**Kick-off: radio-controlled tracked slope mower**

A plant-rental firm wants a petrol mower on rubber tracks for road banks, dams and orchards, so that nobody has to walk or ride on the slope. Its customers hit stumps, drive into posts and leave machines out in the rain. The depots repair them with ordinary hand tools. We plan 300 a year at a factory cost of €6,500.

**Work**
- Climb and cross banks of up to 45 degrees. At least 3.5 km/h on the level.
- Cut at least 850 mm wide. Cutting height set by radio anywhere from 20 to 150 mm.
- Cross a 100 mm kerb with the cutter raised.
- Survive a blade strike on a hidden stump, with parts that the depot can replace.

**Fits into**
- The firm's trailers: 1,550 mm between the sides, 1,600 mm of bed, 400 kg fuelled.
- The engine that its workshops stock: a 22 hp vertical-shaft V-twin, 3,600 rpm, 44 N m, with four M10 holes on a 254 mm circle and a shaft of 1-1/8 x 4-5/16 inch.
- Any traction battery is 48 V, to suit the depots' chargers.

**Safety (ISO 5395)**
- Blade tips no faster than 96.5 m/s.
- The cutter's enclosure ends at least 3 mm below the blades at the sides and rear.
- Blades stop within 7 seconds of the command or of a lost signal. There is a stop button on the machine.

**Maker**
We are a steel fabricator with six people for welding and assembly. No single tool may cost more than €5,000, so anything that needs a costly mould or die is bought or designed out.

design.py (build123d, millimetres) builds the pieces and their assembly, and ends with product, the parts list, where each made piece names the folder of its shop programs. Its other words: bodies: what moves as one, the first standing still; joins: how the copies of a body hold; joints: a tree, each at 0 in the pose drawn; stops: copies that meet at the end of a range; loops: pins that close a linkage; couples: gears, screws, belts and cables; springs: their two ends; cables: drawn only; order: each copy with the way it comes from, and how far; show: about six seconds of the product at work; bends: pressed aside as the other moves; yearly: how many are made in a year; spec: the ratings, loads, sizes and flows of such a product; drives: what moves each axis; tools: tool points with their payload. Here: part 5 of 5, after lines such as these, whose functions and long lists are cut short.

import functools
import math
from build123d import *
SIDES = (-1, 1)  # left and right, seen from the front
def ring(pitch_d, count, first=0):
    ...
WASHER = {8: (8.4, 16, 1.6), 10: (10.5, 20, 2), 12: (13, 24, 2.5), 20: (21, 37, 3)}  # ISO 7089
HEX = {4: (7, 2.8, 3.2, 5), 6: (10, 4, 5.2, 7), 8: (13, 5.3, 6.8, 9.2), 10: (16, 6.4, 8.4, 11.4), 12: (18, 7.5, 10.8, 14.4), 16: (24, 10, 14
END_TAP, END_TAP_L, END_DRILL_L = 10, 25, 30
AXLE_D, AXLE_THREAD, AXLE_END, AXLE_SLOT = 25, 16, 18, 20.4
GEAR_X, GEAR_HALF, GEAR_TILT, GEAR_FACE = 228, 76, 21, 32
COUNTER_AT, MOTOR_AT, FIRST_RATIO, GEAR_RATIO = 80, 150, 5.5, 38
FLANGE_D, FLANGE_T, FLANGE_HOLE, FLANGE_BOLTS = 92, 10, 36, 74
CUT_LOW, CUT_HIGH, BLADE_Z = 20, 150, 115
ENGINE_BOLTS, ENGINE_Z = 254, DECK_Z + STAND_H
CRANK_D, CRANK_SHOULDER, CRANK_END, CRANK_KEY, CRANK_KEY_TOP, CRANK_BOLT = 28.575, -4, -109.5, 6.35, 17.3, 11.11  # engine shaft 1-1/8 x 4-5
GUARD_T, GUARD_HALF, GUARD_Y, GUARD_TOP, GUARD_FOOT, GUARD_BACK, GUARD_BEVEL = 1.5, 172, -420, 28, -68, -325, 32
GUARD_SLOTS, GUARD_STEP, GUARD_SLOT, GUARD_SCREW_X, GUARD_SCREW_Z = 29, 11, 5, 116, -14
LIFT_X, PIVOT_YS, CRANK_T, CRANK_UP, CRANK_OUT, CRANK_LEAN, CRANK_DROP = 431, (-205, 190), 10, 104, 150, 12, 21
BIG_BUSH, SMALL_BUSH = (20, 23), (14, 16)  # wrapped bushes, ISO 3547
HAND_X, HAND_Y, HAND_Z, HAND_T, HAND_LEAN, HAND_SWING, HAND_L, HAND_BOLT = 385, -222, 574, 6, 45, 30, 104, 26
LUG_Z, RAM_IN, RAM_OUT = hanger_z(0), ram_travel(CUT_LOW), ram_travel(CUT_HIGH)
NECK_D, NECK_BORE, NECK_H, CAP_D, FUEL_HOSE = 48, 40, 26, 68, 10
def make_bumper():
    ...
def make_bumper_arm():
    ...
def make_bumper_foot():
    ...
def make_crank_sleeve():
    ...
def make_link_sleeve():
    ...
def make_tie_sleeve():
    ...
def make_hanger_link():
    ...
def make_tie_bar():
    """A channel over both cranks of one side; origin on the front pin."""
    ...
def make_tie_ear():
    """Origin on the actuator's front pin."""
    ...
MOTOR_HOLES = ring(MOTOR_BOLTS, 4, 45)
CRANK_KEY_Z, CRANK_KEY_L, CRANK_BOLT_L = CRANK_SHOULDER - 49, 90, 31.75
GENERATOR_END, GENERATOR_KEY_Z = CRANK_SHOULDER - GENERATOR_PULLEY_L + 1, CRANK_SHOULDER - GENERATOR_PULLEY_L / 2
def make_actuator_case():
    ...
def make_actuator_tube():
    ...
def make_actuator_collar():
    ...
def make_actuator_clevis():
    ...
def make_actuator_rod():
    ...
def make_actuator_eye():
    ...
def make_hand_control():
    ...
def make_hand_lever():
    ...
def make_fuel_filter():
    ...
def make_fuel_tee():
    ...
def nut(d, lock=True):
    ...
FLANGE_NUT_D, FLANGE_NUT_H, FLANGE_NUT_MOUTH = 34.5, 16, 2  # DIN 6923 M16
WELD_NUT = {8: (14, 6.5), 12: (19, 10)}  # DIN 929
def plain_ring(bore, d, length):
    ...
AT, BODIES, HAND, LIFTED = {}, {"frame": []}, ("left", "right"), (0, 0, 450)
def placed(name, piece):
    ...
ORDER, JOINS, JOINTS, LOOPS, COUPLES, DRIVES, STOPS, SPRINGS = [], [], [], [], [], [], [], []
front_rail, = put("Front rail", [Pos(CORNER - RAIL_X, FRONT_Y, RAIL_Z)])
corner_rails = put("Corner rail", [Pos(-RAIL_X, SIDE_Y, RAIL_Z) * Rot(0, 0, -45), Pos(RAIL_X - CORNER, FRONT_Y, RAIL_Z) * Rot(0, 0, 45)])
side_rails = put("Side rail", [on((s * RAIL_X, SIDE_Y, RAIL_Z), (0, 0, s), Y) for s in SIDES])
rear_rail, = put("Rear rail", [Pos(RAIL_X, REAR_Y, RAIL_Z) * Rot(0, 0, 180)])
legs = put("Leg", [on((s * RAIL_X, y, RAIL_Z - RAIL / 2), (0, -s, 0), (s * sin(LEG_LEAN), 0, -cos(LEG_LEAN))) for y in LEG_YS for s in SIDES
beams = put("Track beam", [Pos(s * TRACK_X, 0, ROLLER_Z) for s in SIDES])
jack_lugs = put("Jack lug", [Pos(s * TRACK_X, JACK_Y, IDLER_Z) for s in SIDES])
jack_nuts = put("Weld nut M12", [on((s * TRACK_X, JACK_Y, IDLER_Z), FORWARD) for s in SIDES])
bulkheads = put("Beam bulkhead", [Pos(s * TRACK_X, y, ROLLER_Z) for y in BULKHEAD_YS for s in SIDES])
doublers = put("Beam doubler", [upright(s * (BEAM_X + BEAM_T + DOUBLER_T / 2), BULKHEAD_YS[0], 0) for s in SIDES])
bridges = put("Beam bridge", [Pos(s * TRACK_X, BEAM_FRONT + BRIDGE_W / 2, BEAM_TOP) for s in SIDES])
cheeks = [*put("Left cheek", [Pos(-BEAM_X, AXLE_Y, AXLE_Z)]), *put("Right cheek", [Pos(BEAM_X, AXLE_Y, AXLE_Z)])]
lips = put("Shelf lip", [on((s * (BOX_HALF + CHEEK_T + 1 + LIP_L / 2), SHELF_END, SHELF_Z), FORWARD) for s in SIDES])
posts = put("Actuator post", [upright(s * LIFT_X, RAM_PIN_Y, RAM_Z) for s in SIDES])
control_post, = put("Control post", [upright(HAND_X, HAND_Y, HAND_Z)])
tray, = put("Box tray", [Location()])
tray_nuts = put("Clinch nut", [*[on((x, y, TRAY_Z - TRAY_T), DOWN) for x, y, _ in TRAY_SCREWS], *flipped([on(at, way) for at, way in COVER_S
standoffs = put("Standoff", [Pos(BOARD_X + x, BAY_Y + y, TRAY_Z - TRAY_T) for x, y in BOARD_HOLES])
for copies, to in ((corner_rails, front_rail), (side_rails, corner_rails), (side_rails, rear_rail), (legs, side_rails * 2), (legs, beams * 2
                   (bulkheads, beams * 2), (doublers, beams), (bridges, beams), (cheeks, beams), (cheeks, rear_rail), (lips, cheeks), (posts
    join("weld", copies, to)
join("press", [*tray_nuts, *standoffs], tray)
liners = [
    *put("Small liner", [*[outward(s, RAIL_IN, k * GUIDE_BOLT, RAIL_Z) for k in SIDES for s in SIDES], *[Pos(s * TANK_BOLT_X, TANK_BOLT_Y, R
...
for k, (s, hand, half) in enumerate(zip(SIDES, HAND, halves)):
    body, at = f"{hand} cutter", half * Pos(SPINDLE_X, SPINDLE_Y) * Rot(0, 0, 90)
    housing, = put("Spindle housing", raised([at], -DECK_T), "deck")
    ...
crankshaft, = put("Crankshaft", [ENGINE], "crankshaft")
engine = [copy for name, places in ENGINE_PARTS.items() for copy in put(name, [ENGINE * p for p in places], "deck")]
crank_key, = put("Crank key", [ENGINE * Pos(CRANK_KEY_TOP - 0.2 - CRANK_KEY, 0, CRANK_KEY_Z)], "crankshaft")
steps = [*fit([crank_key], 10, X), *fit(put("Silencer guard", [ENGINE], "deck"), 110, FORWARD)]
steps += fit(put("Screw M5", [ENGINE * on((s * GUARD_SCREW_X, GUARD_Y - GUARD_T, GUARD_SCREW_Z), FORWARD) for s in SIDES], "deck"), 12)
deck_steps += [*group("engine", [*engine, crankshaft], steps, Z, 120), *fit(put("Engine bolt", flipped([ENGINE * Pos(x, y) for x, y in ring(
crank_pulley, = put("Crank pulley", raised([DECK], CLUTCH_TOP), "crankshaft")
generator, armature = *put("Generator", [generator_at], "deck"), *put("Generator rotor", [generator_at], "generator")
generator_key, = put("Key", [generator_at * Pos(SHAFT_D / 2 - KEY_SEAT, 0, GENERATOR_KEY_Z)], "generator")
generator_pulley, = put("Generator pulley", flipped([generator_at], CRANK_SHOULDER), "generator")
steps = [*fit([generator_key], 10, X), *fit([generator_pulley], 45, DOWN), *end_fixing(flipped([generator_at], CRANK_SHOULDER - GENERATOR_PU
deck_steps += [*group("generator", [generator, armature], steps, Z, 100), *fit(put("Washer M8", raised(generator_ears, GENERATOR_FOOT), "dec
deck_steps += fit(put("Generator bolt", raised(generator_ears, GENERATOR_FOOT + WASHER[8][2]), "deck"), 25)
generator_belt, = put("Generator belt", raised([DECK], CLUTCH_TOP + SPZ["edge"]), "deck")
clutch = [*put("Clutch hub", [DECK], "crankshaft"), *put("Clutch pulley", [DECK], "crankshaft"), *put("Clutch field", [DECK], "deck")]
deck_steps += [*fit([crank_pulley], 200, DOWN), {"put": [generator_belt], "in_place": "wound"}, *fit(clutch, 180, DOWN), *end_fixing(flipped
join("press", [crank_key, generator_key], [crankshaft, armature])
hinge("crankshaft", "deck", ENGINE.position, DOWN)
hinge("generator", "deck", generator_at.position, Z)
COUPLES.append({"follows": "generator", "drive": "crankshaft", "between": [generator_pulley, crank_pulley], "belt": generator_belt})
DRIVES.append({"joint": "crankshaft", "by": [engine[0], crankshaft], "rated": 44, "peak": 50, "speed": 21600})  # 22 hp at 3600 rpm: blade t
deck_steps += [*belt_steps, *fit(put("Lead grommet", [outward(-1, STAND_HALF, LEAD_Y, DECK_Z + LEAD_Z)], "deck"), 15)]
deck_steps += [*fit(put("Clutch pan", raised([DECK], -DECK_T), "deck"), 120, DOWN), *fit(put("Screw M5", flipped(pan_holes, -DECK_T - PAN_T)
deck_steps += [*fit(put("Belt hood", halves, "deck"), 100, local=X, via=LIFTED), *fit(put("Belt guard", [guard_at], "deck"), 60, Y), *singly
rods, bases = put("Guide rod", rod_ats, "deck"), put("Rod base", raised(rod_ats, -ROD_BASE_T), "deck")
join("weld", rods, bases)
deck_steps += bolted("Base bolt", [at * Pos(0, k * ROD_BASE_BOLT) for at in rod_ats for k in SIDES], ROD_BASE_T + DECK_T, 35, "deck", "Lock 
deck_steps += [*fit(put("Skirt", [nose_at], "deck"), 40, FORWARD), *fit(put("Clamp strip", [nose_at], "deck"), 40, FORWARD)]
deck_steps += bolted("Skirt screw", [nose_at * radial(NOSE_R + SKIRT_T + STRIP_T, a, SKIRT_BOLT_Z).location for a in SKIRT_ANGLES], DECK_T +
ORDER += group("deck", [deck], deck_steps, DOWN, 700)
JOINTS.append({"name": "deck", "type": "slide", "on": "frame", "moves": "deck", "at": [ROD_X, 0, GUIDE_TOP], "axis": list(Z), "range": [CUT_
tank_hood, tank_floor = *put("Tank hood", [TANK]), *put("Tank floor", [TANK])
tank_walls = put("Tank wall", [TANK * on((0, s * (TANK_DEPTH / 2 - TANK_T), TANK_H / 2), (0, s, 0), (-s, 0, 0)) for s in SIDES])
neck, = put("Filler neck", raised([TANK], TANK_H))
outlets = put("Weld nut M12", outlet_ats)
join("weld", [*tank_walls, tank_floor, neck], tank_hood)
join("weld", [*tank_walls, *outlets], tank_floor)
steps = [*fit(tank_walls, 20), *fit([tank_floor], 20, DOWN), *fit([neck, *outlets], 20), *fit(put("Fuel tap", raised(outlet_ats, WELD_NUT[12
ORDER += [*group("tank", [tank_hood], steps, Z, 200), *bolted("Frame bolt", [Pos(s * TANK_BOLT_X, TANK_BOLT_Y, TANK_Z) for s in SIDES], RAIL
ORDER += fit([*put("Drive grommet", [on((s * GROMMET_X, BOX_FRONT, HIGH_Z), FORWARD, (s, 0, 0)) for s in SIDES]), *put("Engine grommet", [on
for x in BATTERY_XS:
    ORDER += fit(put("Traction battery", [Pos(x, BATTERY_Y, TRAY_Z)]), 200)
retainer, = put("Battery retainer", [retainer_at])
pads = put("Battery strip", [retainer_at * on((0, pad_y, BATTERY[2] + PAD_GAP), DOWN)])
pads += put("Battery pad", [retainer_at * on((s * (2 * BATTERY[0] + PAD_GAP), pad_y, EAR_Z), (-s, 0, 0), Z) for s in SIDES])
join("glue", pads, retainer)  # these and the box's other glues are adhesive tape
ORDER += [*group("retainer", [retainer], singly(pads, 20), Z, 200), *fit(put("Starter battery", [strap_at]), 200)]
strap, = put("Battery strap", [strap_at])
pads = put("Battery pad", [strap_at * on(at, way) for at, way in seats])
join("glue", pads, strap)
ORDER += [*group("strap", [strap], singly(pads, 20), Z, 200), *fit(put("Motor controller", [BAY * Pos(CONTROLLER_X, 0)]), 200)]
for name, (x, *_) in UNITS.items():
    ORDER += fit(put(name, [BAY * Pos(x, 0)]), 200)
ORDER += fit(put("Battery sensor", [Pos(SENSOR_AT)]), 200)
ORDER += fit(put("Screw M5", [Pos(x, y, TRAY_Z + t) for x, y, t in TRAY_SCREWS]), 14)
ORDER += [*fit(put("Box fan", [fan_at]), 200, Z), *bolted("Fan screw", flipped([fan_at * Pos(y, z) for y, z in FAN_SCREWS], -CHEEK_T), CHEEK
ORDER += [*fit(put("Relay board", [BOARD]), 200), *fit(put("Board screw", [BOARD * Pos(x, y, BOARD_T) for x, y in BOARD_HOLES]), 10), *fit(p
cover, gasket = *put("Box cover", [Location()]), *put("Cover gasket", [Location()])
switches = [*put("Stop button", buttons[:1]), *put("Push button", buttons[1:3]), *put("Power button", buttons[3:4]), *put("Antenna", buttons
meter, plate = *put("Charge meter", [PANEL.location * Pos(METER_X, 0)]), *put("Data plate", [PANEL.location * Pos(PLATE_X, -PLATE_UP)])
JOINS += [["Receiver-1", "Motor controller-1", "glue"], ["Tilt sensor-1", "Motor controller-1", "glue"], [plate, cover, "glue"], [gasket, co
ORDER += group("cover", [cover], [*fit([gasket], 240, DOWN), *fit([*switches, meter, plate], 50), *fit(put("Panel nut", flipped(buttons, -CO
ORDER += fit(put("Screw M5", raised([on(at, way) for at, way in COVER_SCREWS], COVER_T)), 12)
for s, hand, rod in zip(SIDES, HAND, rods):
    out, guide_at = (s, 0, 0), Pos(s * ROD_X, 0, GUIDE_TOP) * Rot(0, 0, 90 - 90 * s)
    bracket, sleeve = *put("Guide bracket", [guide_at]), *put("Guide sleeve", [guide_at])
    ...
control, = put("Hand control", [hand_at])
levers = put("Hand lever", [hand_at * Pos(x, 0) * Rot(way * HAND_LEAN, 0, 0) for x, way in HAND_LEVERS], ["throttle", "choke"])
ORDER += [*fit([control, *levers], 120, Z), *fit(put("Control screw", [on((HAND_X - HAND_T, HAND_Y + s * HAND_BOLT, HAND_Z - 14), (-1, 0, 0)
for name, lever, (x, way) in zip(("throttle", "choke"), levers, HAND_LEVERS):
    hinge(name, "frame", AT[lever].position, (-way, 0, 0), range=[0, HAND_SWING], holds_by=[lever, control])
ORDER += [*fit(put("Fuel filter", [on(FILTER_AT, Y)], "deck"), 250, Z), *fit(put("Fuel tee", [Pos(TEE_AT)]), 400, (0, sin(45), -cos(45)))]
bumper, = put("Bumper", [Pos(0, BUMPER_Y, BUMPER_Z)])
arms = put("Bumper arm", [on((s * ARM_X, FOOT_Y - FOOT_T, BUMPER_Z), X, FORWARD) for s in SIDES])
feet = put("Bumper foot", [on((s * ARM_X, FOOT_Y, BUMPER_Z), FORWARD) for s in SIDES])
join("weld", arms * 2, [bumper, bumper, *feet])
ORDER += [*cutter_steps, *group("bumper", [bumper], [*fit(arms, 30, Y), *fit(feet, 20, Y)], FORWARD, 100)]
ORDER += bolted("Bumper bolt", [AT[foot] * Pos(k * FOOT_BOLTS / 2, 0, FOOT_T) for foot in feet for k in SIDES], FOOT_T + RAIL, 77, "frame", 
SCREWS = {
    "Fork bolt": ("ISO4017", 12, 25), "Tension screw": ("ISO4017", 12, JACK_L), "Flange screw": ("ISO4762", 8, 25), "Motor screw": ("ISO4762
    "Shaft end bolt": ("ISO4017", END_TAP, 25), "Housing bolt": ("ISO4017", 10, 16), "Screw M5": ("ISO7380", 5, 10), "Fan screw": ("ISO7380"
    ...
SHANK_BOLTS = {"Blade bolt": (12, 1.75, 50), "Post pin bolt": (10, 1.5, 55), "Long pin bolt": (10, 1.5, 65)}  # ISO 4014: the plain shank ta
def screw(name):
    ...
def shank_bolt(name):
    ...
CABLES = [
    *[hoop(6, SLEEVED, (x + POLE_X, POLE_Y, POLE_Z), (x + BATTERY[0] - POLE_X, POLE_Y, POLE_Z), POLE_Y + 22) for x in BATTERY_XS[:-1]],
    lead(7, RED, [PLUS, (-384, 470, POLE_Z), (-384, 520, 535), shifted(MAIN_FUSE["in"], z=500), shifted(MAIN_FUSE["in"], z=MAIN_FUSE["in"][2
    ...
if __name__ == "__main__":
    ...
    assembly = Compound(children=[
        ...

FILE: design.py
        *placed("Pivot bush", plain_ring(*BIG_BUSH, CRANK_T)),  # Pivot bush
        *placed("Small bush", plain_ring(*SMALL_BUSH, CRANK_T)),  # Small bush
        *placed("Crank sleeve", make_crank_sleeve()),  # Crank sleeve
        *placed("Pivot bolt", screw("Pivot bolt")),  # Pivot bolt
        *placed("Hanger link", make_hanger_link()),  # Hanger link
        *placed("Link sleeve", make_link_sleeve()),  # Link sleeve
        *placed("Link bolt", screw("Link bolt")),  # Link bolt
        *placed("Tie sleeve", make_tie_sleeve()),  # Tie sleeve
        *placed("Tie bar", make_tie_bar()),  # Tie bar
        *placed("Tie ear", make_tie_ear()),  # Tie ear
        *placed("Short pin bolt", screw("Short pin bolt")),  # Short pin bolt
        *placed("Lock nut M10", nut(10)),  # Lock nut M10
        *placed("Actuator case", make_actuator_case()),  # Actuator case
        *placed("Actuator tube", make_actuator_tube()),  # Actuator tube
        *placed("Actuator collar", make_actuator_collar()),  # Actuator collar
        *placed("Actuator clevis", make_actuator_clevis()),  # Actuator clevis
        *placed("Actuator rod", make_actuator_rod()),  # Actuator rod
        *placed("Actuator eye", make_actuator_eye()),  # Actuator eye
        *placed("Post pin bolt", shank_bolt("Post pin bolt")),  # Post pin bolt
        *placed("Long pin bolt", shank_bolt("Long pin bolt")),  # Long pin bolt
        *placed("Hand control", make_hand_control()),  # Hand control
        *placed("Hand lever", make_hand_lever()),  # Hand lever
        *placed("Control screw", screw("Control screw")),  # Control screw
        *placed("Fuel filter", make_fuel_filter()),  # Fuel filter
        *placed("Fuel tee", make_fuel_tee()),  # Fuel tee
        *placed("Bumper", make_bumper()),  # Bumper
        *placed("Bumper arm", make_bumper_arm()),  # Bumper arm
        *placed("Bumper foot", make_bumper_foot()),  # Bumper foot
        *placed("Bumper bolt", screw("Bumper bolt")),  # Bumper bolt
    ])

BLACK, ZINC, S235 = "black paint", "zinc steel", "mild steel S235"


def made(material, finish, *names):
    return {name: {"folder": name.lower().replace(" ", "_"), "material": material, "finish": finish} for name in names}


def bought(sold_as, finish, grams=None, material=None, *threads):
    return {key: value for key, value in dict(bought=sold_as, finish=finish, grams=grams, material=material, threads=list(threads)).items() if value}


def thread(d, pitch, start, end, male=False):
    return {"male": male, "d": d, "pitch": pitch, "from": list(start), "to": list(end)}


def axial(d, pitch, places, z0, z1, male=False):
    return [thread(d, pitch, (x, y, z0), (x, y, z1), male) for x, y in places]


ON_AXIS = [(0, 0)]
GEARBOX = "axle gearbox, two-stage reducer 38:1 in oil, 130 N m, peak 180 N m, hollow output 25 keyed"
MOTOR = "brushless motor 48 V 1800 W 4500 rpm with Hall sensors and spring-applied brake"
V_TWIN = "vertical-shaft V-twin petrol engine 22 hp, shaft 1-1/8 x 4-5/16 inch, with electric start, 12 V 15 A charging coil, regulator-rectifier and silencer"
CLUTCH = "electric PTO clutch-brake 12 V 4 A 170 N m, bore 1-1/8 inch, pulley 2 x SPB 140"
JOCKEY = "V-belt idler pulley SPB 112 on a sealed ball bearing, bore 10"
DYNAMO = "permanent-magnet generator 56 V 3000 W with rectifier and temperature-compensated charge regulator"
RAM = "linear actuator 12 V 1500 N 6 mm/s, self-locking, with limit switches and potentiometer"
TWIN_LEVER = "twin T-handle friction control for throttle and choke"
BLACK_PLASTIC, DARK_PLASTIC, ALU = "black plastic", "#2b2b2d plastic", "aluminium"

PIECES = {
    **made(S235, BLACK, "Front rail", "Corner rail", "Side rail", "Rear rail", "Small liner", "Bumper liner", "Pivot liner", "Leg", "Jack lug", "Beam bulkhead", "Left cheek", "Right cheek", "Shelf lip", "Actuator post",
           "Control post", "Idler fork", "Fork end", "Bumper", "Bumper arm", "Bumper foot", "Middle tube", "Axle tube", "Axle flange", "Deck", "Cross rib", "Rod rib", "Front rim", "Rear rim", "Engine stand", "Deck lug",
           "Spring anchor", "Tensioner arm", "Tensioner boss", "Clamp strip", "Guide bracket", "Bell crank", "Hanger link", "Tie bar", "Tie ear", "Tank floor", "Filler neck"),
    **made("steel DC01", BLACK, "Box tray", "Box cover", "Tank hood", "Tank wall", "Belt hood", "Belt guard", "Clutch pan", "Silencer guard", "Battery retainer", "Battery strap"),
    **made("steel DC01", ZINC, "Roller wheel", "Axle shim"),
    **made(S235, ZINC, "Roller hub"),
    **made("structural steel S355", BLACK, "Track beam", "Beam doubler", "Beam bridge"),
    **made("structural steel S355", ZINC, "Blade bar"),
    **made("structural steel S355", "blackened steel", "Guide rod", "Rod base"),
    **made("steel C45", ZINC, "Roller axle", "Idler axle", "Crank sleeve", "Link sleeve", "Tie sleeve", "Blade sleeve", "Tensioner sleeve", "End washer"),
    **made("free-cutting steel 11SMnPb30", ZINC, "Axle spacer", "Shaft collar", "Pulley collar", "Spindle spacer"),
    **made("alloy steel 42CrMo4", "blackened steel", "Half shaft", "Spindle", "Blade"),
    **made("ductile iron", BLACK, "Idler", "Sprocket", "Spindle housing", "Bearing carrier"),
    **made("cast iron", "blackened steel", "Pulley", "Generator pulley", "Crank pulley"),
    **made("acetal (POM)", BLACK_PLASTIC, "Guide sleeve"),
    **made("rubber NR", "black rubber", "Skirt"),
    **made("spring steel", ZINC, "Deck spring", "Tensioner spring"),
    **made("brass C260", "brass", "Data plate"),
    **made("FR4", "green plastic", "Relay board"),
    "Track": bought("rubber track 180 x 72 x 40 with steel cores and cords", "black rubber", 21500, "rubber NR"),
    "Cutter belt": bought("cogged V-belt XPB 1000", "black rubber", 170, "rubber CR"),
    "Generator belt": bought("cogged V-belt XPZ 837", "black rubber", 55, "rubber CR"),
    "Jockey pulley": bought(JOCKEY, ZINC, 400),
    "Jockey hub": bought(JOCKEY, "steel", 70),
    "Clutch hub": bought(CLUTCH, "steel", 1200),
    "Clutch pulley": bought(CLUTCH, ZINC, 1900),
    "Clutch field": bought(CLUTCH, ZINC, 1400),
    "Outer gear case": bought(GEARBOX, BLACK, 1400, ALU, *axial(8, 1.25, ring(FLANGE_BOLTS, 4, 45), GEAR_HALF, GEAR_HALF - 16), *axial(6, 1, [(MOTOR_AT + x, y) for x, y in MOTOR_HOLES], GEAR_FACE, GEAR_FACE - 12)),
    "Inner gear case": bought(GEARBOX, BLACK, 1400, ALU, *axial(8, 1.25, ring(FLANGE_BOLTS, 4, 45), -GEAR_HALF, 16 - GEAR_HALF)),
    "Gear case bolt": bought(GEARBOX, ZINC, 10),
    "Gear output": bought(GEARBOX, "steel", 2100),
    "Gear countershaft": bought(GEARBOX, "steel", 800),
    "Gear input": bought(GEARBOX, "steel", 140),
    "Motor stator": bought(MOTOR, ALU, 3300, ALU),
    "Motor rotor": bought(MOTOR, "steel", 1400),
    "Motor brake": bought(MOTOR, BLACK, 700),
    "Crankcase": bought(V_TWIN, "#3c3c3e paint", 22000, ALU, *axial(10, 1.5, ring(ENGINE_BOLTS, 4, 45), 0, 26)),
    "Crankshaft": bought(V_TWIN, "steel", 11000, None, *axial(CRANK_BOLT, 1.27, ON_AXIS, CRANK_END, CRANK_END + 28)),
    "Shroud": bought(V_TWIN, DARK_PLASTIC, 1200, "PA6-GF30"),
    "Fan ring": bought(V_TWIN, "#c4203a plastic", 120, "PA6-GF30"),
    "Fan grille": bought(V_TWIN, BLACK_PLASTIC, 100, "PA6-GF30"),
    "Air cleaner": bought(V_TWIN, DARK_PLASTIC, 500, "PA6-GF30"),
    "Cleaner lid": bought(V_TWIN, DARK_PLASTIC, 200, "PA6-GF30"),
    "Lid knob": bought(V_TWIN, BLACK_PLASTIC, 10, "PA6-GF30"),
    "Rocker cover": bought(V_TWIN, ALU, 300, ALU),
    "Carburettor": bought(V_TWIN, BLACK, 900, ALU),
    "Heat shield": bought(V_TWIN, ZINC, 110),
    "Shield plate": bought(V_TWIN, BLACK, 45),
    "Hose clip": bought(V_TWIN, ZINC, 3),
    "Engine screw": bought(V_TWIN, ZINC, 5),
    "Pump bracket": bought(V_TWIN, ZINC, 130),
    "Fuel pump": bought(V_TWIN, BLACK_PLASTIC, 90, "PA6-GF30"),
    "Control bracket": bought(V_TWIN, ZINC, 110),
    "Oil tube": bought(V_TWIN, BLACK_PLASTIC, 50, "PA6-GF30"),
    "Oil cap": bought(V_TWIN, "#f0c020 plastic", 30, "PA6-GF30"),
    "Oil filter": bought(V_TWIN, BLACK, 220),
    "Starter": bought(V_TWIN, BLACK, 2200),
    "Regulator": bought(V_TWIN, ALU, 90, ALU),
    "Silencer": bought(V_TWIN, "blackened steel", 3000, None, *[thread(5, 0.8, (s * GUARD_SCREW_X, GUARD_Y, GUARD_SCREW_Z), (s * GUARD_SCREW_X, GUARD_Y + 12, GUARD_SCREW_Z)) for s in SIDES]),
    "Generator": bought(DYNAMO, ALU, 5200, ALU),
    "Generator rotor": bought(DYNAMO, "steel", 2900, None, *axial(END_TAP, 1.5, ON_AXIS, GENERATOR_END, GENERATOR_END + END_TAP_L)),
    "Actuator case": bought(RAM, BLACK_PLASTIC, 1400),
    "Actuator tube": bought(RAM, ALU, 250, ALU),
    "Actuator collar": bought(RAM, BLACK_PLASTIC, 30),
    "Actuator clevis": bought(RAM, ALU, 110, ALU),
    "Actuator rod": bought(RAM, "stainless steel", 350, "stainless steel 304"),
    "Actuator eye": bought(RAM, "blackened steel", 100),
    "Hand control": bought(TWIN_LEVER, "#4a4a4c paint", 200, ALU, *[thread(6, 1, (0, s * HAND_BOLT, -14), (14, s * HAND_BOLT, -14)) for s in SIDES]),
    "Hand lever": bought(TWIN_LEVER, BLACK_PLASTIC, 60),
    "Fuel cap": bought("fuel cap M48 x 2 with NBR seal, two-way vent (50 mbar) and roll-over valve", "#1f9ad6 paint", 70, ALU, *axial(NECK_D, 2, ON_AXIS, -12, 0)),
    "Fuel tap": bought("fuel tap M12 with strainer and sealing washer", ZINC, 60, None, *axial(12, 1.75, ON_AXIS, 0, -10, True)),
    "Fuel filter": bought("in-line fuel filter for 6 mm hose", "white plastic", 10, "PA6"),
    "Fuel tee": bought("tee for 6 mm fuel hose, with clips", "brass", 20, "brass C360"),
    "Traction battery": bought("sealed lead-acid battery 12 V 20 Ah", DARK_PLASTIC, 6100, "ABS"),
    "Starter battery": bought("sealed lead-acid starter battery 12 V 11 Ah", DARK_PLASTIC, 3600, "ABS"),
    "Motor controller": bought("dual brushless motor controller 48 V 2 x 60 A with fan, brake outputs and radio input", ALU, 1400, ALU),
    "Receiver": bought("radio receiver 2.4 GHz 5 V, 8 channels, with fail-safe", BLACK_PLASTIC, 15, "ABS"),
    "Tilt sensor": bought("two-axis tilt sensor 5 V, sealed", BLACK_PLASTIC, 10, "ABS"),
    "Contactor": bought("main contactor 48 V 150 A, coil 12 V", BLACK_PLASTIC, 350),
    "Starter solenoid": bought("starter solenoid 12 V 200 A", "brass", 220),
    "Main fuse": bought("MIDI fuse holder with cover and fuse 125 A 58 V", BLACK_PLASTIC, 45),
    "Generator fuse": bought("MIDI fuse holder with cover and fuse 70 A 58 V", BLACK_PLASTIC, 45),
    "Fuse box": bought("two-way blade fuse box 12 V with fuses 15 A and 20 A", BLACK_PLASTIC, 40),
    "Battery sensor": bought("clip-on battery current and temperature sensor for the charge regulator", BLACK_PLASTIC, 15, "PA6"),
    "Box fan": bought("fan 80 x 25 12 V 2.4 W 70 m3/h IP55", BLACK_PLASTIC, 85, "PBT-GF30"),
    "Battery strip": bought("self-adhesive closed-cell EPDM foam strip 16 x 8", "black rubber", 12, "foam"),
    "Battery pad": bought("self-adhesive hemispherical rubber buffer 16 x 8", "black rubber", 1, "rubber EPDM"),
    "Stop button": bought("emergency stop button 22 mm, latching, 2 NC 10 A", "#d8183a plastic", 45, "PA6", *axial(22, 1, ON_AXIS, 0, -16, True)),
    "Push button": bought("metal push button 22 mm 12 V 5 A IP65", "stainless steel", 35, None, *axial(22, 1, ON_AXIS, 0, -16, True)),
    "Power button": bought("latching metal push button 22 mm 12 V 5 A IP65", "stainless steel", 35, None, *axial(22, 1, ON_AXIS, 0, -16, True)),
    "Antenna": bought("low-profile panel antenna 2.4 GHz, 22 mm, IP65", "grey plastic", 12, "PA6", *axial(22, 1, ON_AXIS, 0, -16, True)),
    "Panel nut": bought("panel nut M22 x 1", ZINC, 8, None, *axial(22, 1, ON_AXIS, 0, 5)),
    "Charge meter": bought("battery meter 48 V, snap-in", "#3a3c3e plastic", 30, "ABS"),
    "Cover gasket": bought("self-adhesive closed-cell EPDM foam strip 8 x 3", "black rubber", 6, "foam"),
    "Drive grommet": bought("sealing grommet 30 x 2 for three leads", "black rubber", 6, "rubber EPDM"),
    "Engine grommet": bought("sealing grommet 30 x 2 for eight leads", "black rubber", 6, "rubber EPDM"),
    "Lead grommet": bought("sealing grommet 12 x 5 for one lead", "black rubber", 2, "rubber EPDM"),
    "Pivot bush": bought("wrapped PTFE-lined bush ISO 3547 20 x 23 x 10", "bronze", 8, "phosphor bronze"),
    "Small bush": bought("wrapped PTFE-lined bush ISO 3547 14 x 16 x 10", "bronze", 4, "phosphor bronze"),
    "Key": bought("parallel key DIN 6885 A 8 x 7 x 28", "steel"),
    "Long key": bought("parallel key DIN 6885 A 8 x 7 x 40", "steel"),
    "Axle nut": bought("serrated flange nut DIN 6923 M16", ZINC, None, None, *axial(AXLE_THREAD, 2, ON_AXIS, FLANGE_NUT_MOUTH, FLANGE_NUT_H)),
    "Crank key": bought("parallel key 1/4 x 1/4 x 90", "steel"),
    "Crank bolt": bought("hexagon bolt 7/16-20 UNF x 1-1/4", ZINC, None, None, *axial(CRANK_BOLT, 1.27, ON_AXIS, 0, -CRANK_BOLT_L, True)),
    "Spring washer": bought("conical spring washer DIN 6796 M10", "blackened steel", None, "spring steel"),
    **{name: bought(f"hexagon bolt ISO 4014 M{d} x {length} 10.9", ZINC, None, None, *axial(d, pitch, ON_AXIS, 2 * d + 6 - length, -length, True)) for name, (d, pitch, length) in SHANK_BOLTS.items()},
    "Bore circlip": {**bought("circlip DIN 472 52 x 2", "blackened steel", None, "spring steel"), "flexible": True},
    "Sleeve circlip": {**bought("circlip DIN 471 35 x 1.5", "blackened steel", None, "spring steel"), "flexible": True},
    **{f"Weld nut M{d}": bought(f"weld nut DIN 929 M{d}", BLACK, None, S235, *axial(d, pitch, ON_AXIS, 0, WELD_NUT[d][1])) for d, pitch in ((8, 1.25), (12, 1.75))},
    **{f"{use} bearing {part} ring": {"bought": f"BEARING {size}-2RS"} for use, size in (("Wheel", 6204), ("Shaft", 6205)) for part in ("inner", "outer")},
    **{name: {"bought": f"{kind} M{d}x{length}"} for name, (kind, d, length) in SCREWS.items()},
    **{f"Washer M{d}": {"bought": f"ISO7089 M{d}"} for d in WASHER},
    **{f"Lock nut M{d}": {"bought": f"ISO10511 M{d}"} for d in HEX if d != AXLE_THREAD},
    "Nut M12": {"bought": "ISO4032 M12"},
    "Clinch nut": {"bought": "CLINCH M5"},
    "Standoff": {"bought": "STANDOFF M3x8"},
}
for name, finish in (("Bumper bolt", "blackened steel"), ("Skirt screw", ZINC), ("Screw M5", ZINC)):
    PIECES[name]["finish"] = finish

product = {
    "name": "Radio-controlled tracked slope mower",
    "yearly": 300,
    "pieces": PIECES,
    "bodies": BODIES,
    "joins": JOINS,
    "joints": JOINTS,
    "stops": STOPS,
    "loops": LOOPS,
    "couples": COUPLES,
    "springs": SPRINGS,
    "bends": BENDS,
    "drives": DRIVES,
    "tools": [{"on": deck, "at": [0, 0, BLADE_Z], "payload_kg": 0}],
    "cables": CABLES,
    "order": ORDER,
    "show": [
        {"move": {"left lift": RAM_IN, "right lift": RAM_IN, "crankshaft": 720}, "seconds": 2},
        {"move": {"left sprocket": 360, "right sprocket": 360, "crankshaft": 2160}, "seconds": 2, "steady": True},
        {"move": {"left sprocket": 540, "right sprocket": 180, "crankshaft": 2880}, "seconds": 1, "steady": True},
        {"move": {"left lift": RAM_OUT, "right lift": RAM_OUT, "crankshaft": 3600}, "seconds": 2},
    ],
    "spec": {
        "size": [1400, None, None], "volts": 48,
        "grams": 305000,
        "work": [{"drive": "left lift", "by": "motor", "out": "deck", "travel": CUT_HIGH - CUT_LOW, "newtons": 500, "rated": 2 * 1500}],
    },
}
